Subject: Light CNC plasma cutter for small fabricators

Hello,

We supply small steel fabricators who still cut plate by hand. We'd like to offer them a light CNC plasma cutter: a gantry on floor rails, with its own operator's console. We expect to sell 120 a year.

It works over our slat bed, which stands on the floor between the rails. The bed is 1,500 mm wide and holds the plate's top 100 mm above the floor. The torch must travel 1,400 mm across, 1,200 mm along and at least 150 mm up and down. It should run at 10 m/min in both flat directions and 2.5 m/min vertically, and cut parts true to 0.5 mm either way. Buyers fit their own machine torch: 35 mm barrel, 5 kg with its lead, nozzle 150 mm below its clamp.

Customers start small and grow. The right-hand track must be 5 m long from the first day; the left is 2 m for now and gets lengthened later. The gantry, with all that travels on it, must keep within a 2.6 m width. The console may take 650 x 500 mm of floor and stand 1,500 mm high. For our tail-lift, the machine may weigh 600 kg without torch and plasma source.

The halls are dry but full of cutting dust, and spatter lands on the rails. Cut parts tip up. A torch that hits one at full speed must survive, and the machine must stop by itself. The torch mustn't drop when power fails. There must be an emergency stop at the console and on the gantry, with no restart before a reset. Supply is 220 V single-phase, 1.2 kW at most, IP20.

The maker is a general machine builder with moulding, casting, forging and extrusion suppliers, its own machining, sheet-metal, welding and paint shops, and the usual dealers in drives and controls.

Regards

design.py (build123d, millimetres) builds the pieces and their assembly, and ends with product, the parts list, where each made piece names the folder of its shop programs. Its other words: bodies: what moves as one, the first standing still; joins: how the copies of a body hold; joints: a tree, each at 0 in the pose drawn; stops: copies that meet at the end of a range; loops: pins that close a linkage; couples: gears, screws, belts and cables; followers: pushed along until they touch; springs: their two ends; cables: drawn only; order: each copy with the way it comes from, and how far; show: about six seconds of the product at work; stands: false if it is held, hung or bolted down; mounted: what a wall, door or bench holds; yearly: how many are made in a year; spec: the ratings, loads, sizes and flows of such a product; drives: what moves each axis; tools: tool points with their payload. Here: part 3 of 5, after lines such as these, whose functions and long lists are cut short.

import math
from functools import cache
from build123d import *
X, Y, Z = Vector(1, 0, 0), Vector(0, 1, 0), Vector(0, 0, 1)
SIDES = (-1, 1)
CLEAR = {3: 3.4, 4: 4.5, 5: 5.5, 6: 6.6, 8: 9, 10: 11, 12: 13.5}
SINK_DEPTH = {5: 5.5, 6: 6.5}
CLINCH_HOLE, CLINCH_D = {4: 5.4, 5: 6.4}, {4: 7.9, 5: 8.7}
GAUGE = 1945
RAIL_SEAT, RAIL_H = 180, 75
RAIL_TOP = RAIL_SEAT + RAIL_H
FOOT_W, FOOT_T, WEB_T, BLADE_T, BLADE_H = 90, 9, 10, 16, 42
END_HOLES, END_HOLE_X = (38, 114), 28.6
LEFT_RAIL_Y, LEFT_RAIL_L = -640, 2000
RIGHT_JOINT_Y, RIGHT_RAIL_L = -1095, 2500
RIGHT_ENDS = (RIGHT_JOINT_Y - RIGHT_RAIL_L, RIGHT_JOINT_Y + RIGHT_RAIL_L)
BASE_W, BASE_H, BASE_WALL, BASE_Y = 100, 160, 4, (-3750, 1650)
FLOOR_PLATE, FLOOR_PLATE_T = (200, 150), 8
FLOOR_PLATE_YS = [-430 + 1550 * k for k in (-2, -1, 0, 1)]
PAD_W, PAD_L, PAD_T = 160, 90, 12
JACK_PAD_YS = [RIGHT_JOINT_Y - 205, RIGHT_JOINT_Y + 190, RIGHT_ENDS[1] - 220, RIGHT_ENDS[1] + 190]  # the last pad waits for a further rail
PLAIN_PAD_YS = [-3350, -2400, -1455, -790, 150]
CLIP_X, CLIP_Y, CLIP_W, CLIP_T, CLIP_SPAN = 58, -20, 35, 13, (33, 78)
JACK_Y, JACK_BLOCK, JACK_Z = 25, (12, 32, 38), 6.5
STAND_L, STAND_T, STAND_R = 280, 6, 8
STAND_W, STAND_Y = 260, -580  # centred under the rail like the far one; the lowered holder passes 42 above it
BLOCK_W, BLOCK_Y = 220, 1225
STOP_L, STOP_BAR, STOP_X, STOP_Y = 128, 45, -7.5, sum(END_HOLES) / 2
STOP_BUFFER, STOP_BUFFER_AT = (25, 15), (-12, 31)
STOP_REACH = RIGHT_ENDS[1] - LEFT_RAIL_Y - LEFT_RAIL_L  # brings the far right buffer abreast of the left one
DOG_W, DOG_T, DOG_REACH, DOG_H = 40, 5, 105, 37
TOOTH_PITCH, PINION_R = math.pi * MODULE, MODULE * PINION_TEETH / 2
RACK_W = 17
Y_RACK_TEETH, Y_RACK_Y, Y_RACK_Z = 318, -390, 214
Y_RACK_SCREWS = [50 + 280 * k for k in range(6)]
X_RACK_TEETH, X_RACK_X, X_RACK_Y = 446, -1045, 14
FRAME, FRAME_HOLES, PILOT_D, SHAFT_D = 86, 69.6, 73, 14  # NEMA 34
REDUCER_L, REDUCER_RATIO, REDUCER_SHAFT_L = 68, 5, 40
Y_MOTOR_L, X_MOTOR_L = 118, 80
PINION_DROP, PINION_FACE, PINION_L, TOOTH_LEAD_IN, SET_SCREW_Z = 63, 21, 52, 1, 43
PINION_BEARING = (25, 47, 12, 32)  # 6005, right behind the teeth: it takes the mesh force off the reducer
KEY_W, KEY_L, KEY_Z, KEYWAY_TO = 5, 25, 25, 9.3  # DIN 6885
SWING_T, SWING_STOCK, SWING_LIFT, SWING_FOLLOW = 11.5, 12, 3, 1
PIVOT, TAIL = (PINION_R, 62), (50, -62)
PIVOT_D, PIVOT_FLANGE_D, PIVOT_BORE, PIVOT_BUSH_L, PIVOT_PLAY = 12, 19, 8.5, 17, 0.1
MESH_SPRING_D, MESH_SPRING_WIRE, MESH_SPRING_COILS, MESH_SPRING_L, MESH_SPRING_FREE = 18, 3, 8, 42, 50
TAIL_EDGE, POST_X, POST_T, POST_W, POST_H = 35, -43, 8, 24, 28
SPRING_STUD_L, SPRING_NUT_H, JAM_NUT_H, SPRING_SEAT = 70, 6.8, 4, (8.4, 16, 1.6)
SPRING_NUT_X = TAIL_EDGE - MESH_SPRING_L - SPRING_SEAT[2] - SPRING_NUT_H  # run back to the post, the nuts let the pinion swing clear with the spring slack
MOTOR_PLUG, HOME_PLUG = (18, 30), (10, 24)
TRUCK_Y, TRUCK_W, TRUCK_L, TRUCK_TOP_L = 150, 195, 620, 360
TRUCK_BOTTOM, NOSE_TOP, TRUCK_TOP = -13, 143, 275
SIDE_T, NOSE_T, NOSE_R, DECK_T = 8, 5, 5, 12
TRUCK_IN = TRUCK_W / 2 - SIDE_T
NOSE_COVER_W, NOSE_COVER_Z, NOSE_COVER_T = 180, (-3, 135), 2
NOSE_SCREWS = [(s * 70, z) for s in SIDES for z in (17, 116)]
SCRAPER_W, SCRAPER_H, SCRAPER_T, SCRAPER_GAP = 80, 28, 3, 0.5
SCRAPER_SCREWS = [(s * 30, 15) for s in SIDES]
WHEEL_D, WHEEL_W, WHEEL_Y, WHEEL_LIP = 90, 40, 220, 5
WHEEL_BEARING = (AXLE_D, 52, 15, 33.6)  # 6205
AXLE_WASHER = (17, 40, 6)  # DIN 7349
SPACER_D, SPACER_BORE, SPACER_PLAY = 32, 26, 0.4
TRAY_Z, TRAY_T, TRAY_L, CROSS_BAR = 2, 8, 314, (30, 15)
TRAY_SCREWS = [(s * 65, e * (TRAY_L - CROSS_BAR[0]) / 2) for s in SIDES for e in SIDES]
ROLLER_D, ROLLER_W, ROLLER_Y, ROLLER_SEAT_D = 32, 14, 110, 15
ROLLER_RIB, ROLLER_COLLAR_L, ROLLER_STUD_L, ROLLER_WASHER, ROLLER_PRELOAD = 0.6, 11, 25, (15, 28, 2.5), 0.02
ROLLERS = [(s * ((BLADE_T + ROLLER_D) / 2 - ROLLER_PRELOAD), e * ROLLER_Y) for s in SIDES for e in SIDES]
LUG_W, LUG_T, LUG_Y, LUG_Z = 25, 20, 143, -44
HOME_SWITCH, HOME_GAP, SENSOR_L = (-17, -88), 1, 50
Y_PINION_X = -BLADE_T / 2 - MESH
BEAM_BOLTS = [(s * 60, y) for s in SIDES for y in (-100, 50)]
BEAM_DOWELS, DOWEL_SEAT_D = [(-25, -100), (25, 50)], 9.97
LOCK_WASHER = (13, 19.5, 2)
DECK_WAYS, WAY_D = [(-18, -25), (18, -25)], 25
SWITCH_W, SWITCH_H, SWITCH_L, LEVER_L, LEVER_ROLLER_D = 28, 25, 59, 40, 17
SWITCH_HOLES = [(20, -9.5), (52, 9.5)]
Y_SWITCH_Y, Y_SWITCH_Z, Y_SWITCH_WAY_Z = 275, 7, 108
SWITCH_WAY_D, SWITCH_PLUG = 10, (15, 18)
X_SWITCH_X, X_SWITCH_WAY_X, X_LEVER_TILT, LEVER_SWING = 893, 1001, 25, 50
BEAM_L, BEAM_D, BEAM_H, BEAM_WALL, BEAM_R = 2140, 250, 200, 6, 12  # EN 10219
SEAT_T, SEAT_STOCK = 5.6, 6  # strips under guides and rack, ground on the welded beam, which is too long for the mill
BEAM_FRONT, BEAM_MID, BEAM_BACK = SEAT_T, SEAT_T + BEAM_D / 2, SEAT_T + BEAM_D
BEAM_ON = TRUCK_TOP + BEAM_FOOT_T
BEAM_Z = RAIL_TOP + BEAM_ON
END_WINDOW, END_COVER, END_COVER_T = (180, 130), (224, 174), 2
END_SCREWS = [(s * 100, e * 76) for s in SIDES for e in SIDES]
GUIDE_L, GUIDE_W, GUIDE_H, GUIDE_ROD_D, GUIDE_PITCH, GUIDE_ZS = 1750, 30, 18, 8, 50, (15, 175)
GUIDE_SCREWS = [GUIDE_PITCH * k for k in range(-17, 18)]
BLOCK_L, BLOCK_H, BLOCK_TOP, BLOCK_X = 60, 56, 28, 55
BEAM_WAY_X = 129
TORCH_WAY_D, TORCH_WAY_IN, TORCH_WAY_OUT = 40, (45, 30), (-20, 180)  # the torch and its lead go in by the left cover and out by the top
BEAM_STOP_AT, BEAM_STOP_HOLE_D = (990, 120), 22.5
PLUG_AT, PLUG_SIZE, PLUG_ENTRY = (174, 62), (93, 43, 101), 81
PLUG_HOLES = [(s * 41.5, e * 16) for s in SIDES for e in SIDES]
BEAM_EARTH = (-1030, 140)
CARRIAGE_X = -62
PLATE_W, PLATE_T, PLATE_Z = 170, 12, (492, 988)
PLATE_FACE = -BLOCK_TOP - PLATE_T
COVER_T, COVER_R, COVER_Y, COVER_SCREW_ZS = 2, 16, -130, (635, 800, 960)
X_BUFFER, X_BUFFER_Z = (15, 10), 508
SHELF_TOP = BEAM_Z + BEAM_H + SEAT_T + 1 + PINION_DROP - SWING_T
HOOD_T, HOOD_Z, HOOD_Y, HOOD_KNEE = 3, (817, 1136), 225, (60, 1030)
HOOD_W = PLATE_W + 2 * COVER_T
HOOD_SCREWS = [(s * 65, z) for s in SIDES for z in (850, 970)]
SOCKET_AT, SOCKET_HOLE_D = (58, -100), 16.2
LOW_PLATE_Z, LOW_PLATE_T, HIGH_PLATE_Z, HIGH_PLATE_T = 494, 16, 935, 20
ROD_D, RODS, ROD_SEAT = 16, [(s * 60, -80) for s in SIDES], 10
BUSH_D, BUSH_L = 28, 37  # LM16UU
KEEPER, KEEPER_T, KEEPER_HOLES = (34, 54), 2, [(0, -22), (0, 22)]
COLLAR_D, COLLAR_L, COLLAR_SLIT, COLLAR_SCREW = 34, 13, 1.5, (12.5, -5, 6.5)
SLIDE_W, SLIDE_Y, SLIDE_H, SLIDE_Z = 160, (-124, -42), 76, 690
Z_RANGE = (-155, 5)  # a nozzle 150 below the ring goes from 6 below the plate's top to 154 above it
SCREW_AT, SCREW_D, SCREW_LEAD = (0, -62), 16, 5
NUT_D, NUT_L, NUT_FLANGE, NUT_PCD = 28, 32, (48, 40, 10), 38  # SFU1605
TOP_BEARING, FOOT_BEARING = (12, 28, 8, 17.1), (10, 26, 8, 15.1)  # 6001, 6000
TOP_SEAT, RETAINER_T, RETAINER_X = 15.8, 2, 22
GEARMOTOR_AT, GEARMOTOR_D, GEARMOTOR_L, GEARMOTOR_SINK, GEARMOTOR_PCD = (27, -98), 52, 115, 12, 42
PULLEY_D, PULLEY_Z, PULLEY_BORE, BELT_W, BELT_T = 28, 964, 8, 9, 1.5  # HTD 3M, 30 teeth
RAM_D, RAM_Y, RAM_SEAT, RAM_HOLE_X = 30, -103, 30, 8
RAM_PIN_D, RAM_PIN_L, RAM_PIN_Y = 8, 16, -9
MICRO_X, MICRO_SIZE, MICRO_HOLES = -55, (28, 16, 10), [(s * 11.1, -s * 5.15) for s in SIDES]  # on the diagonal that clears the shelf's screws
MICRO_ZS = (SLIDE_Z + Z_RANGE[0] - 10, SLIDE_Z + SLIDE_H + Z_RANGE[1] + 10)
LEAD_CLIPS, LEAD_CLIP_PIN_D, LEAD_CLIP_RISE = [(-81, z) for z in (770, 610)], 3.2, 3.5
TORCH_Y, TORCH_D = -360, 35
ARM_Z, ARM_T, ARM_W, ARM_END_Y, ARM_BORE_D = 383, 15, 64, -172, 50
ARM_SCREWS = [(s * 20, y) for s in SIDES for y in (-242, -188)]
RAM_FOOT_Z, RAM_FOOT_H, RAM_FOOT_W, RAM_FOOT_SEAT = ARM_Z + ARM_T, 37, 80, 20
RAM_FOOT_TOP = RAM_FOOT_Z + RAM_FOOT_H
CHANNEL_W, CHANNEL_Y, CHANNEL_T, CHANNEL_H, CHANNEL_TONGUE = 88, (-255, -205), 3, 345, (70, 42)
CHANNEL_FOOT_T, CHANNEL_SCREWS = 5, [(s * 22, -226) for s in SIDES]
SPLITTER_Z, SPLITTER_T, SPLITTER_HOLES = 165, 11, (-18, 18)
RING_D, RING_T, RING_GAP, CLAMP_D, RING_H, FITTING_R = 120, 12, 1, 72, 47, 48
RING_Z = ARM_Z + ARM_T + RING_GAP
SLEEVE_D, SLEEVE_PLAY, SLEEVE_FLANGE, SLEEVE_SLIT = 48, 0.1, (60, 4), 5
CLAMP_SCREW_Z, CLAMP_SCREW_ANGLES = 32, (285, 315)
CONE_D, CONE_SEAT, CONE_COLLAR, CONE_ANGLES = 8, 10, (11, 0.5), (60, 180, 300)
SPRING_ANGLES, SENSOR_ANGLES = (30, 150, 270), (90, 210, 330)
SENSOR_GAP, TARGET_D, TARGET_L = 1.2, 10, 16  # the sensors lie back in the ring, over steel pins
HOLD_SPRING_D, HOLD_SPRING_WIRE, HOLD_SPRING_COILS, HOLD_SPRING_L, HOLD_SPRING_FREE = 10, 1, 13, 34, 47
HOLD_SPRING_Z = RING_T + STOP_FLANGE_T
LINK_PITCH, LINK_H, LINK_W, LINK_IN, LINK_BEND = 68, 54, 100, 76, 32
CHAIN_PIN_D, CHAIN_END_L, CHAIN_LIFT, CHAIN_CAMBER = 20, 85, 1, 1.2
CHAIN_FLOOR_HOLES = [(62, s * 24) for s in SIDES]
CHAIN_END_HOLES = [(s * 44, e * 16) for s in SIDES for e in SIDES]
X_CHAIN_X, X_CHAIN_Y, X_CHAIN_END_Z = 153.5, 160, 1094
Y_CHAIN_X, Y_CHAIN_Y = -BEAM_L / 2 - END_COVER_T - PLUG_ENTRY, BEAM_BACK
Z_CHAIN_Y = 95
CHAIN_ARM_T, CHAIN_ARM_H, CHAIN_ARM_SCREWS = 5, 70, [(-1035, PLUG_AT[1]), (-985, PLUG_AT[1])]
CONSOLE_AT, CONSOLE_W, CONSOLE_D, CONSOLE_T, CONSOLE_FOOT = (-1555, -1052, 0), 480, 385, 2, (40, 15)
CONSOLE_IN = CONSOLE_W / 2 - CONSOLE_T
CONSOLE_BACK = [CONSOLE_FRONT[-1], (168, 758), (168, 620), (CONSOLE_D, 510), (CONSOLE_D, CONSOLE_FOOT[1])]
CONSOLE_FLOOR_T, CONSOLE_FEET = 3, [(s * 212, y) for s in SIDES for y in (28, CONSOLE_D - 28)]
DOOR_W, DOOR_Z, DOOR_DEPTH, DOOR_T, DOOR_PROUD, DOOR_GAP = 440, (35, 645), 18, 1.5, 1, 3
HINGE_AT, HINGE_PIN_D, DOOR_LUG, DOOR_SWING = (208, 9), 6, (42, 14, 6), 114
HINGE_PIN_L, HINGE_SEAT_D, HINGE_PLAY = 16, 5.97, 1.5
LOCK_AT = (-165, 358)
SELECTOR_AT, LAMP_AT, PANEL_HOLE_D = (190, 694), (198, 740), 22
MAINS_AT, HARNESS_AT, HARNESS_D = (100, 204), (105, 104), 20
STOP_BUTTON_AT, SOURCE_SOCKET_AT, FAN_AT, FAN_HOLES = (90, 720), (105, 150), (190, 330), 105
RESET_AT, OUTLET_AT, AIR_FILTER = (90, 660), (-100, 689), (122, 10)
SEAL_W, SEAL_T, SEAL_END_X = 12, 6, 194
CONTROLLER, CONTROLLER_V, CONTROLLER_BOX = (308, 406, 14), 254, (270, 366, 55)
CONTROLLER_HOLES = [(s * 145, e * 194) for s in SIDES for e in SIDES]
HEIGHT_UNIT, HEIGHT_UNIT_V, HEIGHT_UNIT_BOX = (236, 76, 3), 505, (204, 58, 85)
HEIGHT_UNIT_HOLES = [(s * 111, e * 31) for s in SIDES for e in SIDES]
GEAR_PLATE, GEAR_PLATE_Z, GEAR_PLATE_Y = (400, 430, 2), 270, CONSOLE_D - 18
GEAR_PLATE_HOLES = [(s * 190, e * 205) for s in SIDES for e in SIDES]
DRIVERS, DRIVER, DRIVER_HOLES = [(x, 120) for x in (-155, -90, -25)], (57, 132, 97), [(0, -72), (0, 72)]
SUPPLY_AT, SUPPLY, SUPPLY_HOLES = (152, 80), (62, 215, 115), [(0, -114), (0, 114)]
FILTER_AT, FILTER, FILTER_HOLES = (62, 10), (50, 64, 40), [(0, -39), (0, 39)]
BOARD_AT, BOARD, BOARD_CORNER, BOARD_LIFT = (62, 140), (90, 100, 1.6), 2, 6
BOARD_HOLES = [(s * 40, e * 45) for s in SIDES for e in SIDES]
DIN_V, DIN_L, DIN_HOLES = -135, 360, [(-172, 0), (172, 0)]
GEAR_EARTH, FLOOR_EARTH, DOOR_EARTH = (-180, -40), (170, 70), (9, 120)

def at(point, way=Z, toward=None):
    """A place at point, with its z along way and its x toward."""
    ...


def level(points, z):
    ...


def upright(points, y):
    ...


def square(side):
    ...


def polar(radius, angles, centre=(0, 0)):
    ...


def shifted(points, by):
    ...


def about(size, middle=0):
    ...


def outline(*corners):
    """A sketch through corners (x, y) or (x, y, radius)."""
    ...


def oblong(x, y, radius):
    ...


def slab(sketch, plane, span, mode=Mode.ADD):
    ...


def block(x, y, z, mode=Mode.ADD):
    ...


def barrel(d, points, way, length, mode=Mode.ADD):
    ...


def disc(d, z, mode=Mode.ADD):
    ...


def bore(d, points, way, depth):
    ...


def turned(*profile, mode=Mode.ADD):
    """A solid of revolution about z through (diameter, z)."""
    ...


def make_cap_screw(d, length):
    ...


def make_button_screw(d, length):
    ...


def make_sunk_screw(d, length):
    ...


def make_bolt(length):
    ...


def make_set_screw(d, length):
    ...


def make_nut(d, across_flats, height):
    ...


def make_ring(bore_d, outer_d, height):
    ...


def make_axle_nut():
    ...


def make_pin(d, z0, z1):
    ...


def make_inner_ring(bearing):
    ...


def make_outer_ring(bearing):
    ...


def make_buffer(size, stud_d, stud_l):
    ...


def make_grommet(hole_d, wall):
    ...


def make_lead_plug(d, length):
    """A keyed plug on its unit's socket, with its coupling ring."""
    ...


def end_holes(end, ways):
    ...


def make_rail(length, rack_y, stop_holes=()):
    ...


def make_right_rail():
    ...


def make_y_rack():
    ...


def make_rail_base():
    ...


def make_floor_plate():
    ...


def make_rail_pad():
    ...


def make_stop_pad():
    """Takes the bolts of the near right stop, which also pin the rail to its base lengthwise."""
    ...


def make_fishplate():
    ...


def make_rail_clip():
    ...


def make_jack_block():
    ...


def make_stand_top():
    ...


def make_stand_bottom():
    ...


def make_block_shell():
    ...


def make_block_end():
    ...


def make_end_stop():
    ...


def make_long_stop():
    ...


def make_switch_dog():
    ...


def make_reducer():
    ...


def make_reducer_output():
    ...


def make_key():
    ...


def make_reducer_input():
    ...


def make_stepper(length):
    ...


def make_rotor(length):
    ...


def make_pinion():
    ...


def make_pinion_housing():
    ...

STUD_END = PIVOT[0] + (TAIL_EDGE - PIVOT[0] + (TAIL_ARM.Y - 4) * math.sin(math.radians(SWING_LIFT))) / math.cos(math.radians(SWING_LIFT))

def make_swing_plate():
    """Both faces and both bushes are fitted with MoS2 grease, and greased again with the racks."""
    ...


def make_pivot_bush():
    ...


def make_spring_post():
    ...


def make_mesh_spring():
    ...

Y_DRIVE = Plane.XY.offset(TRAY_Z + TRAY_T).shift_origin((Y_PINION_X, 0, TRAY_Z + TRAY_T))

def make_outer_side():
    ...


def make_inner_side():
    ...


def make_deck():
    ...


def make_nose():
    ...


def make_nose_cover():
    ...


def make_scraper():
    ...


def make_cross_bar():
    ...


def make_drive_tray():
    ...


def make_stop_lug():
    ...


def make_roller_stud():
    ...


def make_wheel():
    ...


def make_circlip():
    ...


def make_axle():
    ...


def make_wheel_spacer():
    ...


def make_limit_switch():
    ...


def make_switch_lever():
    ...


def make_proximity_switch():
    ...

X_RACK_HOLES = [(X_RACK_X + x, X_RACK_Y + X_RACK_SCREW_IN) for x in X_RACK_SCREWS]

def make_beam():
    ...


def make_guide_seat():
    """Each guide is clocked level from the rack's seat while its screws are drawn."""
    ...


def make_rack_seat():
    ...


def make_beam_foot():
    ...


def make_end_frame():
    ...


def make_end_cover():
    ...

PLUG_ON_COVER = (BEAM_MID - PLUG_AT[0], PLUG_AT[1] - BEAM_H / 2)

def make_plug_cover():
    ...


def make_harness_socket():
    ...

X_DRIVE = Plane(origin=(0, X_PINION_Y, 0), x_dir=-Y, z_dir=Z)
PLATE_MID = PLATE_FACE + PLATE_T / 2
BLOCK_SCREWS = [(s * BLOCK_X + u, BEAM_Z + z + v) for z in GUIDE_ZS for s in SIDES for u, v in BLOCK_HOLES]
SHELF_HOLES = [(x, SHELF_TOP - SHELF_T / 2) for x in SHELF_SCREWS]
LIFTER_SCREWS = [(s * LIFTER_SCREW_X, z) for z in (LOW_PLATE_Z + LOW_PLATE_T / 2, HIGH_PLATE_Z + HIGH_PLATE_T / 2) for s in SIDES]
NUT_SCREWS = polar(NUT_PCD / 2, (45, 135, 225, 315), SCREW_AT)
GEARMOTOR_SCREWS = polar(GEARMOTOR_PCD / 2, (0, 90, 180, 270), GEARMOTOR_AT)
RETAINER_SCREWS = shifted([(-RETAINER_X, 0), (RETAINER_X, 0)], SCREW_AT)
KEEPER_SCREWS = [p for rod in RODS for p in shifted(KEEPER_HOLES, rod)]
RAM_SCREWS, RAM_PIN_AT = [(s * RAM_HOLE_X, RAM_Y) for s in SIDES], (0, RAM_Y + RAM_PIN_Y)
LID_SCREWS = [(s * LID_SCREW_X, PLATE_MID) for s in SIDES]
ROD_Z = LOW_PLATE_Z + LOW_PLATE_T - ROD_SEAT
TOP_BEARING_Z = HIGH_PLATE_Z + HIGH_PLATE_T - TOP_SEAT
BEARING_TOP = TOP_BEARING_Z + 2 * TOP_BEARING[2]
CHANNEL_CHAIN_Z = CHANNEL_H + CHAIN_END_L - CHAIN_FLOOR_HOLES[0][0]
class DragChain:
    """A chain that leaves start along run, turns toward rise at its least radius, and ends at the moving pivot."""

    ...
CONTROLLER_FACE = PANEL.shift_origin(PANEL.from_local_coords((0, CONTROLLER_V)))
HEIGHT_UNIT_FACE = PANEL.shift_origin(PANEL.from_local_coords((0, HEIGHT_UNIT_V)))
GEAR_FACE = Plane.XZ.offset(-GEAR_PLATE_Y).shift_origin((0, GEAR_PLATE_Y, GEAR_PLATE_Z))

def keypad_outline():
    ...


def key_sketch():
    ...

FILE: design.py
def make_key_mat():
    with BuildPart() as part:
        slab(keypad_outline(), Plane.XY, (0, 1))
        slab(key_sketch(), Plane.XY, (1, 6))
    return part.part


def make_pane(size):
    with BuildPart() as part:
        block(about(size[0]), about(size[1]), (0, 2))
    return part.part


def make_knob(d, height):
    with BuildPart() as part:
        turned((0, 0), (d, 0), (d - 2, height - 1), (d - 4, height), (0, height))
    return part.part


HEIGHT_DISPLAY, HEIGHT_DISPLAY_AT = (38, 20), (-68, 12)
HEIGHT_KNOBS = [(-60, -16), (14, 14), (40, 14), (66, 14)]


def make_height_unit():
    width, height, face = HEIGHT_UNIT
    with BuildPart() as part:
        slab(oblong(about(width), about(height), 3), Plane.XY, (0, face))
        block(about(HEIGHT_UNIT_BOX[0]), about(HEIGHT_UNIT_BOX[1]), (-HEIGHT_UNIT_BOX[2], 0))
        block(about(HEIGHT_DISPLAY[0], HEIGHT_DISPLAY_AT[0]), about(HEIGHT_DISPLAY[1], HEIGHT_DISPLAY_AT[1]), (face - 2, face), Mode.SUBTRACT)
        for k in range(5):
            block(about(11, -22 + 26.5 * k), about(11, -16), (face, face + 5))
        barrel(4, [(88, 14, face)], Z, 12)
        bore(CLEAR[4], level(HEIGHT_UNIT_HOLES, 0), Z, face)
    return part.part


GEAR_SCREWS = [p for centre in DRIVERS for p in shifted(DRIVER_HOLES, centre)] + shifted(SUPPLY_HOLES, SUPPLY_AT) + shifted(FILTER_HOLES, FILTER_AT)
DIN_SCREWS = shifted(DIN_HOLES, (0, DIN_V))


def make_gear_plate():
    width, height, thickness = GEAR_PLATE
    with BuildPart() as part:
        slab(oblong(about(width), about(height), 4), Plane.XY, (-thickness, 0))
        bore(CLEAR[5], level(GEAR_PLATE_HOLES, 0), -Z, thickness)
        bore(CLINCH_HOLE[4], level(GEAR_SCREWS + DIN_SCREWS, 0), -Z, thickness)
        bore(4, level([GEAR_EARTH], 0), -Z, thickness)
        bore(4.2, level(shifted(BOARD_HOLES, BOARD_AT), 0), -Z, thickness)
    return part.part


def make_flanged_unit(size, holes, fins=0):
    """A driver, supply or filter on two screwed ears, with its terminals along the lower front edge."""
    width, height, depth = size
    with BuildPart() as part:
        block(about(width), about(holes[1][1] * 2 + 12), (0, 3))
        block(about(width), about(height), (0, depth))
        block(about(width), (-height / 2, 14 - height / 2), (depth - 14, depth), Mode.SUBTRACT)
        for k in range(fins):
            block((-width / 2, 16 - width / 2), about(height), (8 + 11 * k, 15 + 11 * k), Mode.SUBTRACT)
        bore(CLEAR[4], level(holes, 0), Z, 3)
    return part.part


def make_din_rail():
    """EN 60715, 35 x 7.5."""
    with BuildPart() as part:
        half = [(13.5, 0), (13.5, 6.5), (17.5, 6.5), (17.5, 7.5), (12.5, 7.5), (12.5, 1)]
        slab(outline(*half, *[(-y, z) for y, z in half[::-1]]), Plane.YZ, about(DIN_L))
        bore(CLEAR[4], level(DIN_HOLES, 0), Z, 1)
    return part.part


def make_din_unit(width, height, depth):
    """A unit that clips on a 35 mm top-hat rail, with a terminal shelf above and below."""
    with BuildPart() as part:
        block(about(width), about(height), (7.5, depth - 18))
        block(about(width), about(height - 36), (7.5, depth))
        for s in SIDES:
            block(about(width), (s * 17.5, s * 20), (4.5, 7.5))
            block(about(width), (s * 16.9, s * 20), (4.5, 6.5))
    return part.part


def make_earth_tag():
    with BuildPart() as part:
        slab(oblong((-5, 22), about(10), 4), Plane.XY, (0, 1))
        disc(CLEAR[4], (0, 1), Mode.SUBTRACT)
    return part.part


def make_mains_plug():
    with BuildPart() as part:
        slab(oblong((0, 46), about(34), 8), Plane.XY, (0, 24))
        for y in (-9, 0, 9):
            block((-18, 0), about(1.5, y), about(6, 12 + 5 * (y == 0)))
    return part.part


def make_relay_board():
    with BuildPart() as part:
        slab(oblong(about(BOARD[0]), about(BOARD[1]), BOARD_CORNER), Plane.XY, (0, BOARD[2]))
        bore(3.2, level(BOARD_HOLES, 0), Z, BOARD[2])
    return part.part


# ---------------------------------------------------------------- where the copies lie


def spots(frames, points, way=Z):
    return [frame * at(p, way) for frame in frames for p in points]


def each(frames, *places):
    return [frame * place for frame in frames for place in places]


def mesh_turn(along_rack):
    """The turn that puts a pinion's first tooth in a gap of its rack."""
    return Rot(0, 0, -math.degrees(along_rack % TOOTH_PITCH / PINION_R))


WORLD, HALF_TURNS = Location(), (Rot(0, 0, 0), Rot(0, 0, 180))
LEFT, RIGHT = (Pos(s * GAUGE / 2, 0, RAIL_SEAT) for s in SIDES)
TRUCKS = [Pos(s * GAUGE / 2, TRUCK_Y, RAIL_TOP) for s in SIDES]
NOSES = each(TRUCKS, *HALF_TURNS)
WHEELS = [truck * at((0, e * WHEEL_Y, WHEEL_D / 2), X * s) for truck, s in zip(TRUCKS, SIDES) for e in SIDES]
BEAM, CAR, CONSOLE = Pos(0, 0, BEAM_Z), Pos(CARRIAGE_X, 0, 0), Pos(CONSOLE_AT)
BEAM_ENDS = [BEAM * at((s * BEAM_L / 2, BEAM_MID, BEAM_H / 2), X * s, Y * s) for s in SIDES]
HARNESS_PLUG = BEAM_ENDS[0] * Pos(*PLUG_ON_COVER, END_COVER_T)
DRIVES = [*each(TRUCKS, Y_DRIVE.location), CAR * Pos(0, 0, SHELF_TOP) * X_DRIVE.location]
REDUCERS = each(DRIVES, Pos(0, 0, SWING_T))
MOTORS = each(REDUCERS, Pos(0, 0, REDUCER_L))
MOTOR_PLUGS = [motor * Pos(DECK_WAYS[0][0] - Y_PINION_X, DECK_WAYS[0][1], length) for motor, length in zip(MOTORS, (Y_MOTOR_L, Y_MOTOR_L, X_MOTOR_L))]
OUTPUTS = [reducer * mesh_turn(along) for reducer, along in zip(REDUCERS, (TRUCK_Y - Y_RACK_Y, TRUCK_Y - Y_RACK_Y, CARRIAGE_X - X_RACK_X))]
PINIONS = each(OUTPUTS, Pos(0, 0, -PINION_DROP))
HOME_SWITCHES = spots(TRUCKS, level([HOME_SWITCH], Y_RACK_Z + RACK_W + HOME_GAP - RAIL_TOP))
Y_SWITCHES = [TRUCKS[0] * at((TRUCK_W / 2, e * Y_SWITCH_Y, Y_SWITCH_Z), X, Z) for e in SIDES]
X_SWITCHES = [BEAM * at((s * X_SWITCH_X, BEAM_FRONT, GUIDE_ZS[1]), -Y, X * s) for s in SIDES]
# Four rollers guide the left truck; two on the right truck stand behind the blade and take its pinion's mesh force.
ROLLER_SEATS = spots(TRUCKS[:1], level(ROLLERS, TRAY_Z)) + spots(TRUCKS[1:], level(ROLLERS[2:], TRAY_Z))
MICROS = [CAR * at((MICRO_X, PLATE_FACE, z), -Y, X * -s) for s, z in zip(SIDES, MICRO_ZS)]
PULLEYS = spots([CAR], level([SCREW_AT, GEARMOTOR_AT], PULLEY_Z))
COLLARS = spots([CAR], [(*RODS[1], SLIDE_Z + Z_RANGE[0] - KEEPER_T - COLLAR_L), (*RODS[1], SLIDE_Z + SLIDE_H + Z_RANGE[1])])
HOLDER = CAR * Pos(0, TORCH_Y, 0)
RING = HOLDER * Pos(0, 0, RING_Z)
SPLITTER = CAR * at((0, CHANNEL_Y[1] - CHANNEL_T, RAM_FOOT_TOP + SPLITTER_Z), -Y, X)
GEAR, CONTROL, HEIGHT = (CONSOLE * face.location for face in (GEAR_FACE, CONTROLLER_FACE, HEIGHT_UNIT_FACE))
LOCK = CONSOLE * at((LOCK_AT[0], -DOOR_PROUD, LOCK_AT[1]), -Y, X)
SELECTOR, LAMP = spots([CONSOLE], upright([SELECTOR_AT, LAMP_AT], 0), -Y)
MAINS_GLAND, HARNESS_GLAND = spots([CONSOLE], [(CONSOLE_W / 2, *p) for p in (MAINS_AT, HARNESS_AT)], X)
STOP_BUTTON, RESET_BUTTON = spots([CONSOLE], [(-CONSOLE_W / 2, *p) for p in (STOP_BUTTON_AT, RESET_AT)], -X)
BEAM_STOP = BEAM * at((BEAM_STOP_AT[0], BEAM_BACK, BEAM_STOP_AT[1]), Y)
SOURCE_SOCKET = CONSOLE * at((-CONSOLE_W / 2, *SOURCE_SOCKET_AT), -X)
LIFTER_SOCKET = CAR * Pos(*SOCKET_AT, PLATE_Z[1] + COVER_T)
FAN = CONSOLE * at((-CONSOLE_IN, *FAN_AT), X, Y)
AIR_FILTERS = each([CONSOLE], at((-CONSOLE_W / 2, *FAN_AT), -X, Y), at((OUTLET_AT[0], CONSOLE_BACK[1][0], OUTLET_AT[1]), Y, X))
BEHIND_PANEL = at((0, 0, -CONSOLE_T), -Z)
MAINS_PLUG = Pos(-1560, -560, 0)
EARTHS = [GEAR * Pos(*GEAR_EARTH, 0), CONSOLE * at((*FLOOR_EARTH, CONSOLE_FOOT[1] + CONSOLE_FLOOR_T), Z, -X), CONSOLE * at((DOOR_W / 2 - DOOR_T, *DOOR_EARTH), -X, -Z),
          BEAM * at((BEAM_EARTH[0], BEAM_BACK - BEAM_WALL, BEAM_EARTH[1]), -Y, -Z)]

# Both trucks meet their buffers together, at each end of the travel
RAIL_ENDS = [(LEFT, LEFT_RAIL_Y, 1), (LEFT, LEFT_RAIL_Y + LEFT_RAIL_L, -1), (RIGHT, LEFT_RAIL_Y, 1), (RIGHT, RIGHT_ENDS[1], -1)]
STOPS = [rail * Pos(-END_HOLE_X, end + way * STOP_Y, FOOT_T) for rail, end, way in RAIL_ENDS]
STOP_BOLTS = [(0, y - STOP_Y, STOP_BAR) for y in END_HOLES]
PADS = [RIGHT * Pos(0, y, 0) for y in JACK_PAD_YS + PLAIN_PAD_YS]
CLIPS = each(each(PADS, Pos(0, CLIP_Y, 0)), *HALF_TURNS)
JACKS = each(each(PADS[:len(JACK_PAD_YS)], Pos(0, JACK_Y, 0)), *HALF_TURNS)
STAND, FAR_STAND = (LEFT * Pos(0, y, -RAIL_SEAT / 2) for y in (STAND_Y, BLOCK_Y))
DOGS = [rail * Pos(END_HOLE_X, end + way * END_HOLES[0], FOOT_T) for rail, end, way in RAIL_ENDS[:2]]

CHAIN_REST = LINK_H / 2 + CHAIN_LIFT
CHAINS = [
    DragChain("y chain", 32, (Y_CHAIN_X, Y_CHAIN_Y, CHAIN_REST), Y, Z, (Y_CHAIN_X, BEAM_BACK + CHAIN_ARM_T + CHAIN_END_L, BEAM_Z + PLUG_AT[1]), "rails", "gantry", Y),
    DragChain("x chain", 19, (X_CHAIN_X, X_CHAIN_Y, BEAM_Z + BEAM_H + CHAIN_REST), X, Z, (CARRIAGE_X + HOOD_W / 2 + CHAIN_END_L, X_CHAIN_Y, X_CHAIN_END_Z), "gantry", "carriage", X),
    DragChain("z chain", 15, (CARRIAGE_X, Z_CHAIN_Y, HOOD_Z[1] + CHAIN_END_L), Z, -Y, (CARRIAGE_X, CHANNEL_Y[1] - CHANNEL_T - LINK_H / 2, RAM_FOOT_TOP + CHANNEL_H + CHAIN_END_L), "carriage", "ram", Z),
]
ANCHORS, CHAIN_ENDS = [chain.plane.location for chain in CHAINS], [chain.places[-1] for chain in CHAINS]

PLACES = {
    # rails
    "Floor plate": [Pos(GAUGE / 2, y, 0) for y in FLOOR_PLATE_YS],
    "Rail pad": PADS,
    "Jack block": each(JACKS, Pos(PAD_W / 2, 0, 0)),
    "Jack screw": spots(JACKS, [(FOOT_W / 2 + 60, 0, JACK_Z)], X),
    "Fishplate": [RIGHT * Pos(0, y, 0) for y in (RIGHT_JOINT_Y, RIGHT_ENDS[1])],
    "Right rail": [RIGHT * Pos(0, y, 0) for y in (RIGHT_JOINT_Y, RIGHT_ENDS[0])],
    "Rail clip": CLIPS,
    "Clip bolt": spots(CLIPS, [(CLIP_X, 0, FOOT_T + CLIP_T)]),
    "Joint bolt": spots([RIGHT], [(s * END_HOLE_X, RIGHT_JOINT_Y + e * END_HOLES[1], FOOT_T) for s in SIDES for e in SIDES]),
    "Block shell": [FAR_STAND, FAR_STAND * Rot(0, 180, 0)],
    "End stop": STOPS[:3],
    "Rail buffer": [stop * at((STOP_BUFFER_AT[0], way * (STOP_L / 2 + reach), STOP_BUFFER_AT[1]), Y * way) for stop, (_, _, way), reach in zip(STOPS, RAIL_ENDS, (0, 0, 0, STOP_REACH))],
    "Left stop bolt": spots(STOPS[:2], STOP_BOLTS),
    "Right stop bolt": spots(STOPS[2:], STOP_BOLTS),
    "Switch dog": DOGS,
    "Dog bolt": each(DOGS, Pos(0, 0, DOG_T)),
    "Stand bolt": [rail * Pos(END_HOLE_X, end + way * END_HOLES[1], FOOT_T) for rail, end, way in RAIL_ENDS[:2]],
    "Stand nut": spots([LEFT], [(*hole, -STAND_T) for _, end, way in RAIL_ENDS[:2] for hole in end_holes(end, [way])], -Z),
    "Y rack": each([LEFT, RIGHT], Pos(-BLADE_T / 2, Y_RACK_Y, Y_RACK_Z - RAIL_SEAT)),
    "Y rack screw": spots([LEFT, RIGHT], [(BLADE_T / 2 - SINK_DEPTH[5], Y_RACK_Y + y, Y_RACK_Z + RACK_W / 2 - RAIL_SEAT) for y in Y_RACK_SCREWS], X),
    # trucks
    "Outer side": [truck * Pos(s * (TRUCK_W - SIDE_T) / 2, 0, 0) for truck, s in zip(TRUCKS, SIDES)],
    "Inner side": [truck * Pos(-s * (TRUCK_W - SIDE_T) / 2, 0, 0) for truck, s in zip(TRUCKS, SIDES)],
    "Deck": each(TRUCKS, Pos(0, 0, TRUCK_TOP)),
    "Nose": NOSES,
    "Cross bar": each(NOSES, Pos(0, TRAY_SCREWS[0][1], TRAY_Z + TRAY_T)),
    "Nose cover": each(NOSES, Pos(0, -TRUCK_L / 2, 0)),
    "Nose screw": spots(NOSES, upright(NOSE_SCREWS, -TRUCK_L / 2 - NOSE_COVER_T), -Y),
    "Scraper": each(NOSES, Pos(0, -TRUCK_L / 2 - NOSE_COVER_T, 0)),
    "Scraper screw": spots(NOSES, upright(SCRAPER_SCREWS, -TRUCK_L / 2 - NOSE_COVER_T - SCRAPER_T), -Y),
    "Wheel": WHEELS,
    "Wheel bearing outer": each(WHEELS, Pos(0, 0, -WHEEL_BEARING[2]), WORLD),
    "Wheel bearing inner": each(WHEELS, Pos(0, 0, -WHEEL_BEARING[2]), WORLD),
    "Circlip": each(WHEELS, Pos(0, 0, WHEEL_BEARING[2])),
    "Wheel spacer": each(WHEELS, Pos(0, 0, WHEEL_BEARING[2] + SPACER_PLAY / 2), Pos(0, 0, SPACER_PLAY / 2 - TRUCK_IN)),
    "Axle": each(WHEELS, Pos(0, 0, -TRUCK_W / 2)),
    "Axle washer": each(WHEELS, Pos(0, 0, TRUCK_W / 2)),
    "Axle nut": each(WHEELS, Pos(0, 0, TRUCK_W / 2 + AXLE_WASHER[2])),
    "Drive tray": TRUCKS,
    "Stop lug": each(TRUCKS, *[Pos(STOP_BUFFER_AT[0] - END_HOLE_X, e * LUG_Y, 0) for e in SIDES]),
    "Tray screw": spots(TRUCKS, level(TRAY_SCREWS, TRAY_Z), -Z),
    "Roller washer": each(ROLLER_SEATS, at((0, 0, 0), -Z), Pos(0, 0, TRAY_T)),

    "Roller stud": each(ROLLER_SEATS, Pos(0, 0, -ROLLER_WASHER[2])),
    "Side roller": [place * Pos(0, 0, -ROLLER_WASHER[2] - ROLLER_RIB - ROLLER_W) * HALF_TURNS[k > 1] for k, place in enumerate(ROLLER_SEATS)],
    "Roller nut": each(ROLLER_SEATS, Pos(0, 0, TRAY_T + ROLLER_WASHER[2])),
    "Home switch": HOME_SWITCHES,
    "Home switch plug": each(HOME_SWITCHES, Pos(0, 0, SENSOR_L)),
    "Home switch nut": spots(TRUCKS, level([HOME_SWITCH], TRAY_Z + TRAY_T)),
    "Beam dowel": spots(TRUCKS, level(BEAM_DOWELS, TRUCK_TOP - 10)),
    "Lock washer": spots(TRUCKS, level(BEAM_BOLTS, TRUCK_TOP - DECK_T), -Z),
    "Beam bolt": spots(TRUCKS, level(BEAM_BOLTS, TRUCK_TOP - DECK_T - LOCK_WASHER[2]), -Z),
    "Limit switch": Y_SWITCHES + X_SWITCHES,
    "Switch lever": Y_SWITCHES + [switch * Rot(0, 0, s * X_LEVER_TILT) for switch, s in zip(X_SWITCHES, SIDES)],
    "Switch screw": spots(Y_SWITCHES + X_SWITCHES, level(SWITCH_HOLES, SWITCH_H)),
    "Limit switch plug": spots(Y_SWITCHES + X_SWITCHES, [(SWITCH_L, 0, SWITCH_H / 2)], X),
    # rack drives
    "Spring post": DRIVES,
    "Spring stud": spots(DRIVES, [(STUD_END, TAIL[1], SWING_T / 2)], X),
    "Jam nut": spots(DRIVES, [(SPRING_NUT_X - JAM_NUT_H, TAIL[1], SWING_T / 2)], X),
    "Spring nut": spots(DRIVES, [(SPRING_NUT_X, TAIL[1], SWING_T / 2)], X),
    "Spring seat": spots(DRIVES, [(SPRING_NUT_X + SPRING_NUT_H, TAIL[1], SWING_T / 2)], X),
    "Mesh spring": spots(DRIVES, [(TAIL_EDGE - MESH_SPRING_L, TAIL[1], SWING_T / 2)], X),
    "Swing plate": DRIVES,
    "Pinion housing": DRIVES,
    "Pivot bush": spots(DRIVES, level([PIVOT, TAIL], 0)),
    "Pivot screw": spots(DRIVES, level([PIVOT, TAIL], PIVOT_BUSH_L)),
    "Reducer": REDUCERS,
    "Reducer input": REDUCERS,
    "Reducer output": OUTPUTS,
    "Reducer screw": spots(DRIVES, level(square(FRAME_HOLES), 0), -Z),
    "Pinion": PINIONS,
    "Pinion key": each(PINIONS, Pos(0, 0, KEY_Z)),
    "Pinion set screw": spots(PINIONS, [(0, SHAFT_D / 2 + 6, SET_SCREW_Z)], Y),
    "Pinion bearing outer": each(PINIONS, Pos(0, 0, PINION_FACE)),
    "Pinion bearing inner": each(PINIONS, Pos(0, 0, PINION_FACE)),
    "Y stepper": MOTORS[:2],
    "Y rotor": MOTORS[:2],
    "Motor screw": spots(MOTORS, level(square(FRAME_HOLES), 10)),
    "Y stepper plug": MOTOR_PLUGS[:2],
    # beam
    "End frame": BEAM_ENDS,
    "Guide seat": [BEAM * Pos(0, 0, z) for z in GUIDE_ZS],
    "Beam foot": each(TRUCKS, Pos(0, 0, TRUCK_TOP)),
    "Torch lead bush": [BEAM_ENDS[0] * Pos(*TORCH_WAY_IN, END_COVER_T), BEAM * Pos(*TORCH_WAY_OUT, BEAM_H)],
    "Cable bush": spots(TRUCKS, level(DECK_WAYS, BEAM_ON + BEAM_WALL)) + spots([BEAM], [(BEAM_WAY_X, X_CHAIN_Y, BEAM_H)]),
    "Grommet": spots(TRUCKS[:1], [(TRUCK_W / 2, e * Y_SWITCH_Y, Y_SWITCH_WAY_Z) for e in SIDES], X) + spots([BEAM], [(s * X_SWITCH_WAY_X, BEAM_FRONT, GUIDE_ZS[1]) for s in SIDES], -Y),
    "End cover screw": spots(BEAM_ENDS, level(END_SCREWS, END_COVER_T)),
    "Socket screw": spots([HARNESS_PLUG], level(PLUG_HOLES, 4)),
    "Cover clinch nut": spots([HARNESS_PLUG], level(PLUG_HOLES, -END_COVER_T), -Z),
    "Guide rail": [BEAM * Pos(0, 0, z) for z in GUIDE_ZS],
    "Guide screw": spots([BEAM], [(x, SINK_DEPTH[5] - GUIDE_H, z) for z in GUIDE_ZS for x in GUIDE_SCREWS], -Y),
    "Guide block": [CAR * BEAM * Pos(s * BLOCK_X, 0, z) for s in SIDES for z in GUIDE_ZS],
    "X rack screw": spots([BEAM], level(X_RACK_HOLES, BEAM_H + SEAT_T + RACK_W - SINK_DEPTH[5])),
    "Chain arm screw": spots([BEAM], upright(CHAIN_ARM_SCREWS, BEAM_BACK + CHAIN_ARM_T), Y),
    # carriage and lifter
    "Block screw": spots([CAR], upright(BLOCK_SCREWS, PLATE_FACE + SINK_DEPTH[5]), -Y),
    "Shelf screw": spots([CAR], upright(SHELF_HOLES, PLATE_FACE + SINK_DEPTH[6]), -Y),
    "Lifter screw": spots([CAR], upright(LIFTER_SCREWS, -BLOCK_TOP - SINK_DEPTH[6]), Y),
    "Guide rod": spots([CAR], level(RODS, ROD_Z)),
    "Ball bush": spots([CAR], level(RODS, SLIDE_Z) + level(RODS, SLIDE_Z + BUSH_L)),
    "Bush keeper": spots([CAR], level(RODS, SLIDE_Z)),
    "Keeper screw": spots([CAR], level(KEEPER_SCREWS, SLIDE_Z - KEEPER_T), -Z),
    "Stop collar": COLLARS,
    "Collar screw": spots(COLLARS, [COLLAR_SCREW], -Y),
    "Nut screw": spots([CAR], level(NUT_SCREWS, SLIDE_Z + SLIDE_H + NUT_FLANGE[2])),
    "Top bearing outer": spots([CAR], [(*SCREW_AT, TOP_BEARING_Z + k * TOP_BEARING[2]) for k in (0, 1)]),
    "Top bearing inner": spots([CAR], [(*SCREW_AT, TOP_BEARING_Z + k * TOP_BEARING[2]) for k in (0, 1)]),
    "Retainer screw": spots([CAR], level(RETAINER_SCREWS, BEARING_TOP + RETAINER_T)),
    "Gearmotor screw": spots([CAR], level(GEARMOTOR_SCREWS, HIGH_PLATE_Z + HIGH_PLATE_T)),
    "Pulley": PULLEYS,
    "Pulley set screw": spots(PULLEYS, [(9.5, 0, 16)], X),
    "Ram top screw": spots([CAR], level(RAM_SCREWS, SLIDE_Z + SLIDE_H - SINK_DEPTH[6])),
    "Ram pin": spots([CAR], [(*RAM_PIN_AT, z - RAM_PIN_L / 2) for z in (SLIDE_Z + RAM_SEAT, RAM_FOOT_TOP - RAM_FOOT_SEAT)]),
    "Lead clip": [CAR * at(p, -Y, X) for p in upright(LEAD_CLIPS, PLATE_FACE)],
    "Round connector": [LIFTER_SOCKET, SOURCE_SOCKET],
    "Connector nut": each([LIFTER_SOCKET, SOURCE_SOCKET], BEHIND_PANEL),
    "Micro switch": MICROS,
    "Micro plunger": MICROS,
    "Micro switch screw": spots(MICROS, level(MICRO_HOLES, MICRO_SIZE[2])),
    "Cover screw": [CAR * at((s * HOOD_W / 2, PLATE_MID, z), X * s) for s in SIDES for z in COVER_SCREW_ZS] + spots([CAR], level(LID_SCREWS, PLATE_Z[1] + COVER_T)),
    "Carriage buffer": [CAR * at((s * HOOD_W / 2, PLATE_MID, X_BUFFER_Z), X * s) for s in SIDES],
    "Hood screw": spots([CAR], upright(HOOD_SCREWS, HOOD_T - BLOCK_TOP), Y),
    # ram foot and holder
    "Ram foot screw": spots([CAR], level(RAM_SCREWS, RAM_FOOT_Z + SINK_DEPTH[6]), -Z),
    "Arm screw": spots([CAR], level(ARM_SCREWS, ARM_Z + SINK_DEPTH[6]), -Z),
    "Channel screw": spots([CAR], level(CHANNEL_SCREWS, RAM_FOOT_TOP + CHANNEL_FOOT_T)),
    "Splitter screw": spots([SPLITTER], [(u, 0, SPLITTER_T) for u in SPLITTER_HOLES]),
    "Splitter clinch nut": spots([SPLITTER], [(u, 0, -CHANNEL_T) for u in SPLITTER_HOLES], -Z),
    "Chain clinch nut": spots([CAR], [(v, CHANNEL_Y[1], RAM_FOOT_TOP + CHANNEL_CHAIN_Z) for _, v in CHAIN_FLOOR_HOLES], Y),
    "Seat cone": spots([HOLDER], level(polar(FITTING_R, CONE_ANGLES), ARM_Z + ARM_T)),
    "Stop tube": spots([RING], level(polar(FITTING_R, SPRING_ANGLES), RING_T)),
    "Sensor target": spots([HOLDER], level(polar(FITTING_R, SENSOR_ANGLES), ARM_Z + ARM_T), -Z),
    "Holder spring": spots([RING], level(polar(FITTING_R, SPRING_ANGLES), HOLD_SPRING_Z)),
    "Spring washer": spots([RING], level(polar(FITTING_R, SPRING_ANGLES), HOLD_SPRING_Z + HOLD_SPRING_L)),
    "Spring screw": spots([RING], level(polar(FITTING_R, SPRING_ANGLES), HOLD_SPRING_Z + HOLD_SPRING_L + 1)),
    "Spring lock nut": spots([HOLDER], level(polar(FITTING_R, SPRING_ANGLES), ARM_Z), -Z),
    "Collision sensor": spots([RING], level(polar(FITTING_R, SENSOR_ANGLES), SENSOR_GAP - RING_GAP)),
    "Sensor nut": spots([RING], level(polar(FITTING_R, SENSOR_ANGLES), RING_T)),
    "Clamp screw": [RING * Rot(0, 0, a) * at((SLEEVE_D / 2 + 11.95, 0, CLAMP_SCREW_Z), X) for a in CLAMP_SCREW_ANGLES],
    # drag chains
    "Chain anchor": ANCHORS,
    "Chain end": CHAIN_ENDS,
    "Chain link": [place for chain in CHAINS for place in chain.places[:-1]],
    "Chain pin": [place * at((0, s * LINK_IN / 2, 0), Y * s) for chain in CHAINS for place in chain.places for s in SIDES],
    "Chain floor screw": spots(ANCHORS[1:2], [(-u, v, 6 - LINK_H / 2) for u, v in CHAIN_FLOOR_HOLES]) + spots(CHAIN_ENDS[2:], level(CHAIN_FLOOR_HOLES, LINK_H / 2 - 6), -Z),
    "Chain end screw": (spots(CHAIN_ENDS[:1], [(CHAIN_END_L + CHAIN_ARM_T, *p) for p in CHAIN_END_HOLES], X) + spots(CHAIN_ENDS[1:2], [(CHAIN_END_L + HOOD_T, *p) for p in CHAIN_END_HOLES], X)
                        + spots(ANCHORS[2:], [(-CHAIN_END_L - HOOD_T, *p) for p in CHAIN_END_HOLES], -X)),
    # console
    "Console foot": spots([CONSOLE], level(CONSOLE_FEET, CONSOLE_FOOT[1]), -Z),
    "Foot nut": spots([CONSOLE], level(CONSOLE_FEET, CONSOLE_FOOT[1] + CONSOLE_FLOOR_T)),
    "Door lug": each([CONSOLE], Pos(*HINGE_AT, DOOR_Z[0] - DOOR_LUG[2]), Pos(*HINGE_AT, DOOR_Z[1] + HINGE_PLAY), at((-HINGE_AT[0], DOOR_DEPTH - DOOR_PROUD, LOCK_AT[1]), Y, -X)),
    "Hinge pin": spots([CONSOLE], [(*HINGE_AT, DOOR_Z[0] - DOOR_LUG[2]), (*HINGE_AT, DOOR_Z[1] + HINGE_PLAY + DOOR_LUG[2] - HINGE_PIN_L)]),
    "Panel nut": [SELECTOR * BEHIND_PANEL, STOP_BUTTON * BEHIND_PANEL, LOCK * at((0, 0, -DOOR_T), -Z), RESET_BUTTON * BEHIND_PANEL, BEAM_STOP * at((0, 0, -BEAM_WALL), -Z)],
    "Stop button": [STOP_BUTTON, BEAM_STOP],
    "Door side seal": [CONSOLE * at((s * DOOR_W / 2, CONSOLE_T, z), Y, Z * s) for s, z in zip(SIDES, DOOR_Z[::-1])],
    "Door end seal": [CONSOLE * at((x, CONSOLE_T, z), Y, X * -s) for s, x, z in zip(SIDES, (-DOOR_W / 2 - SEAL_W, SEAL_END_X), DOOR_Z)],
    "Air filter": AIR_FILTERS,
    "Fan screw": spots(AIR_FILTERS, level(square(FAN_HOLES), AIR_FILTER[1])),
    "Filter clinch nut": spots(AIR_FILTERS[1:], level(square(FAN_HOLES), -CONSOLE_T), -Z),
    "Plate standoff": spots([GEAR], level(GEAR_PLATE_HOLES, GEAR_PLATE_Y - CONSOLE_D)),
    "Plate screw": spots([GEAR], level(GEAR_PLATE_HOLES, 0)),
    "Stepper driver": spots([GEAR], level(DRIVERS, 0)),
    "Gear screw": spots([GEAR], level(GEAR_SCREWS, 3)),
    "Rail screw": spots([GEAR], level(DIN_SCREWS, 1)),
    "Gear clinch nut": spots([GEAR], level(GEAR_SCREWS + DIN_SCREWS, -GEAR_PLATE[2]), -Z),
    "Earth stud": [place * Pos(0, 0, -sheet) for place, sheet in zip(EARTHS, (GEAR_PLATE[2], CONSOLE_FLOOR_T, DOOR_T))],
    "Earth screw": spots(EARTHS[3:], [(0, 0, -BEAM_WALL)], -Z),
    "Earth tag": EARTHS,
    "Earth nut": each(EARTHS, Pos(0, 0, 1)),
    "Panel clinch nut": spots([CONTROL], level(CONTROLLER_HOLES, -CONSOLE_T), -Z) + spots([HEIGHT], level(HEIGHT_UNIT_HOLES, -CONSOLE_T), -Z),
    "Board standoff": spots([GEAR], level(shifted(BOARD_HOLES, BOARD_AT), -GEAR_PLATE[2])),
    "Board screw": spots([GEAR], level(shifted(BOARD_HOLES, BOARD_AT), BOARD_LIFT + BOARD[2])),
    "Controller screw": spots([CONTROL], level(CONTROLLER_HOLES, CONTROLLER[2] - 4)),
    "Height knob": spots([HEIGHT], level(HEIGHT_KNOBS, HEIGHT_UNIT[2])),
    "Height unit screw": spots([HEIGHT], level(HEIGHT_UNIT_HOLES, HEIGHT_UNIT[2])),
}


def copies(name, piece):
    return [place * piece for place in PLACES[name]]


if __name__ == "__main__":
    assembly = Compound(children=[
        Pos(GAUGE / 2, 0, FLOOR_PLATE_T + BASE_H / 2) * make_rail_base(),  # Rail base-1
        *copies("Floor plate", make_floor_plate()),  # Floor plate
        *copies("Rail pad", make_rail_pad()),  # Rail pad
        RIGHT * Pos(0, LEFT_RAIL_Y + STOP_Y, 0) * make_stop_pad(),  # Stop pad-1
        *copies("Jack block", make_jack_block()),  # Jack block
        *copies("Jack screw", make_bolt(60)),  # Jack screw
        *copies("Fishplate", make_fishplate()),  # Fishplate
        *copies("Right rail", make_right_rail()),  # Right rail
        *copies("Rail clip", make_rail_clip()),  # Rail clip
        *copies("Clip bolt", make_bolt(35)),  # Clip bolt
        *copies("Joint bolt", make_bolt(20)),  # Joint bolt
        STAND * make_stand_top(),  # Stand top-1
        STAND * Rot(180, 0, 0) * make_stand_bottom(),  # Stand bottom-1
        *copies("Block shell", make_block_shell()),  # Block shell
        FAR_STAND * Pos(BLOCK_W / 2, 0, 0) * make_block_end(),  # Block end-1
        LEFT * Pos(0, LEFT_RAIL_Y, 0) * make_rail(LEFT_RAIL_L, Y_RACK_Y - LEFT_RAIL_Y),  # Left rail-1
        *copies("End stop", make_end_stop()),  # End stop
        STOPS[3] * make_long_stop(),  # Long stop-1
        *copies("Rail buffer", make_buffer(STOP_BUFFER, 6, 8)),  # Rail buffer
        *copies("Left stop bolt", make_bolt(70)),  # Left stop bolt
        *copies("Right stop bolt", make_bolt(65)),  # Right stop bolt
        *copies("Switch dog", make_switch_dog()),  # Switch dog
        *copies("Dog bolt", make_bolt(30)),  # Dog bolt
        *copies("Stand bolt", make_bolt(25)),  # Stand bolt
        *copies("Stand nut", make_nut(10, 16, 8.4)),  # Stand nut
        *copies("Y rack", make_y_rack()),  # Y rack
        *copies("Y rack screw", make_cap_screw(5, 20)),  # Y rack screw
        *copies("Outer side", make_outer_side()),  # Outer side
        *copies("Inner side", make_inner_side()),  # Inner side
        *copies("Deck", make_deck()),  # Deck
        *copies("Nose", make_nose()),  # Nose
        *copies("Cross bar", make_cross_bar()),  # Cross bar
        *copies("Nose cover", make_nose_cover()),  # Nose cover
        *copies("Nose screw", make_button_screw(5, 8)),  # Nose screw
        *copies("Scraper", make_scraper()),  # Scraper
        *copies("Scraper screw", make_button_screw(5, 10)),  # Scraper screw
        *copies("Wheel", make_wheel()),  # Wheel
        *copies("Wheel bearing outer", make_outer_ring(WHEEL_BEARING)),  # Wheel bearing outer
        *copies("Wheel bearing inner", make_inner_ring(WHEEL_BEARING)),  # Wheel bearing inner
        *copies("Circlip", make_circlip()),  # Circlip
        *copies("Wheel spacer", make_wheel_spacer()),  # Wheel spacer
        *copies("Axle", make_axle()),  # Axle
        *copies("Axle washer", make_ring(*AXLE_WASHER)),  # Axle washer
        *copies("Axle nut", make_axle_nut()),  # Axle nut
        *copies("Drive tray", make_drive_tray()),  # Drive tray
        *copies("Stop lug", make_stop_lug()),  # Stop lug
        *copies("Tray screw", make_cap_screw(8, 20)),  # Tray screw
        *copies("Roller washer", make_ring(*ROLLER_WASHER)),  # Roller washer
        *copies("Roller stud", make_roller_stud()),  # Roller stud
        *copies("Side roller", make_ring(16.06, ROLLER_D, ROLLER_W)),  # Side roller
        *copies("Roller nut", make_nut(12, 18, 10.8)),  # Roller nut
        *copies("Home switch", make_proximity_switch()),  # Home switch
        *copies("Home switch nut", make_nut(8, 13, 4)),  # Home switch nut
        *copies("Home switch plug", make_lead_plug(*HOME_PLUG)),  # Home switch plug
        *copies("Beam dowel", make_pin(10, 0, 16)),  # Beam dowel
        *copies("Lock washer", make_ring(*LOCK_WASHER)),  # Lock washer
        *copies("Beam bolt", make_cap_screw(12, 30)),  # Beam bolt
        *copies("Limit switch", make_limit_switch()),  # Limit switch
        *copies("Switch lever", make_switch_lever()),  # Switch lever
        *copies("Switch screw", make_cap_screw(4, 30)),  # Switch screw
        *copies("Limit switch plug", make_lead_plug(*SWITCH_PLUG)),  # Limit switch plug
        *copies("Spring post", make_spring_post()),  # Spring post
        *copies("Spring stud", make_pin(8, -SPRING_STUD_L, 0)),  # Spring stud
        *copies("Jam nut", make_nut(8, 13, JAM_NUT_H)),  # Jam nut
        *copies("Spring nut", make_nut(8, 13, SPRING_NUT_H)),  # Spring nut
        *copies("Spring seat", make_ring(*SPRING_SEAT)),  # Spring seat
        *copies("Mesh spring", make_mesh_spring()),  # Mesh spring
        *copies("Swing plate", make_swing_plate()),  # Swing plate
        *copies("Pinion housing", make_pinion_housing()),  # Pinion housing
        *copies("Pivot bush", make_pivot_bush()),  # Pivot bush
        *copies("Pivot screw", make_cap_screw(8, 25)),  # Pivot screw
        *copies("Reducer", make_reducer()),  # Reducer
        *copies("Reducer input", make_reducer_input()),  # Reducer input
        *copies("Reducer output", make_reducer_output()),  # Reducer output
        *copies("Reducer screw", make_sunk_screw(6, 20)),  # Reducer screw
        *copies("Pinion", make_pinion()),  # Pinion
        *copies("Pinion key", make_key()),  # Pinion key
        *copies("Pinion set screw", make_set_screw(5, 6)),  # Pinion set screw
        *copies("Pinion bearing outer", make_outer_ring(PINION_BEARING)),  # Pinion bearing outer
        *copies("Pinion bearing inner", make_inner_ring(PINION_BEARING)),  # Pinion bearing inner
        *copies("Y stepper", make_stepper(Y_MOTOR_L)),  # Y stepper
        *copies("Y rotor", make_rotor(Y_MOTOR_L)),  # Y rotor
        MOTORS[2] * make_stepper(X_MOTOR_L),  # X stepper-1
        MOTORS[2] * make_rotor(X_MOTOR_L),  # X rotor-1
        *copies("Y stepper plug", make_lead_plug(*MOTOR_PLUG)),  # Y stepper plug
        MOTOR_PLUGS[2] * make_lead_plug(*MOTOR_PLUG),  # X stepper plug-1
        *copies("Motor screw", make_cap_screw(5, 20)),  # Motor screw
        BEAM * make_beam(),  # Beam-1
        *copies("End frame", make_end_frame()),  # End frame
        *copies("Guide seat", make_guide_seat()),  # Guide seat
        BEAM * Pos(0, 0, BEAM_H) * make_rack_seat(),  # Rack seat-1
        *copies("Beam foot", make_beam_foot()),  # Beam foot
        *copies("Torch lead bush", make_grommet(TORCH_WAY_D, BEAM_WALL)),  # Torch lead bush
        *copies("Cable bush", make_grommet(WAY_D, BEAM_WALL)),  # Cable bush
        *copies("Grommet", make_grommet(SWITCH_WAY_D, BEAM_WALL)),  # Grommet
        BEAM_ENDS[0] * make_plug_cover(),  # Plug cover-1
        BEAM_ENDS[1] * make_end_cover(),  # End cover-1
        *copies("End cover screw", make_button_screw(5, 8)),  # End cover screw
        HARNESS_PLUG * make_harness_socket(),  # Harness socket-1
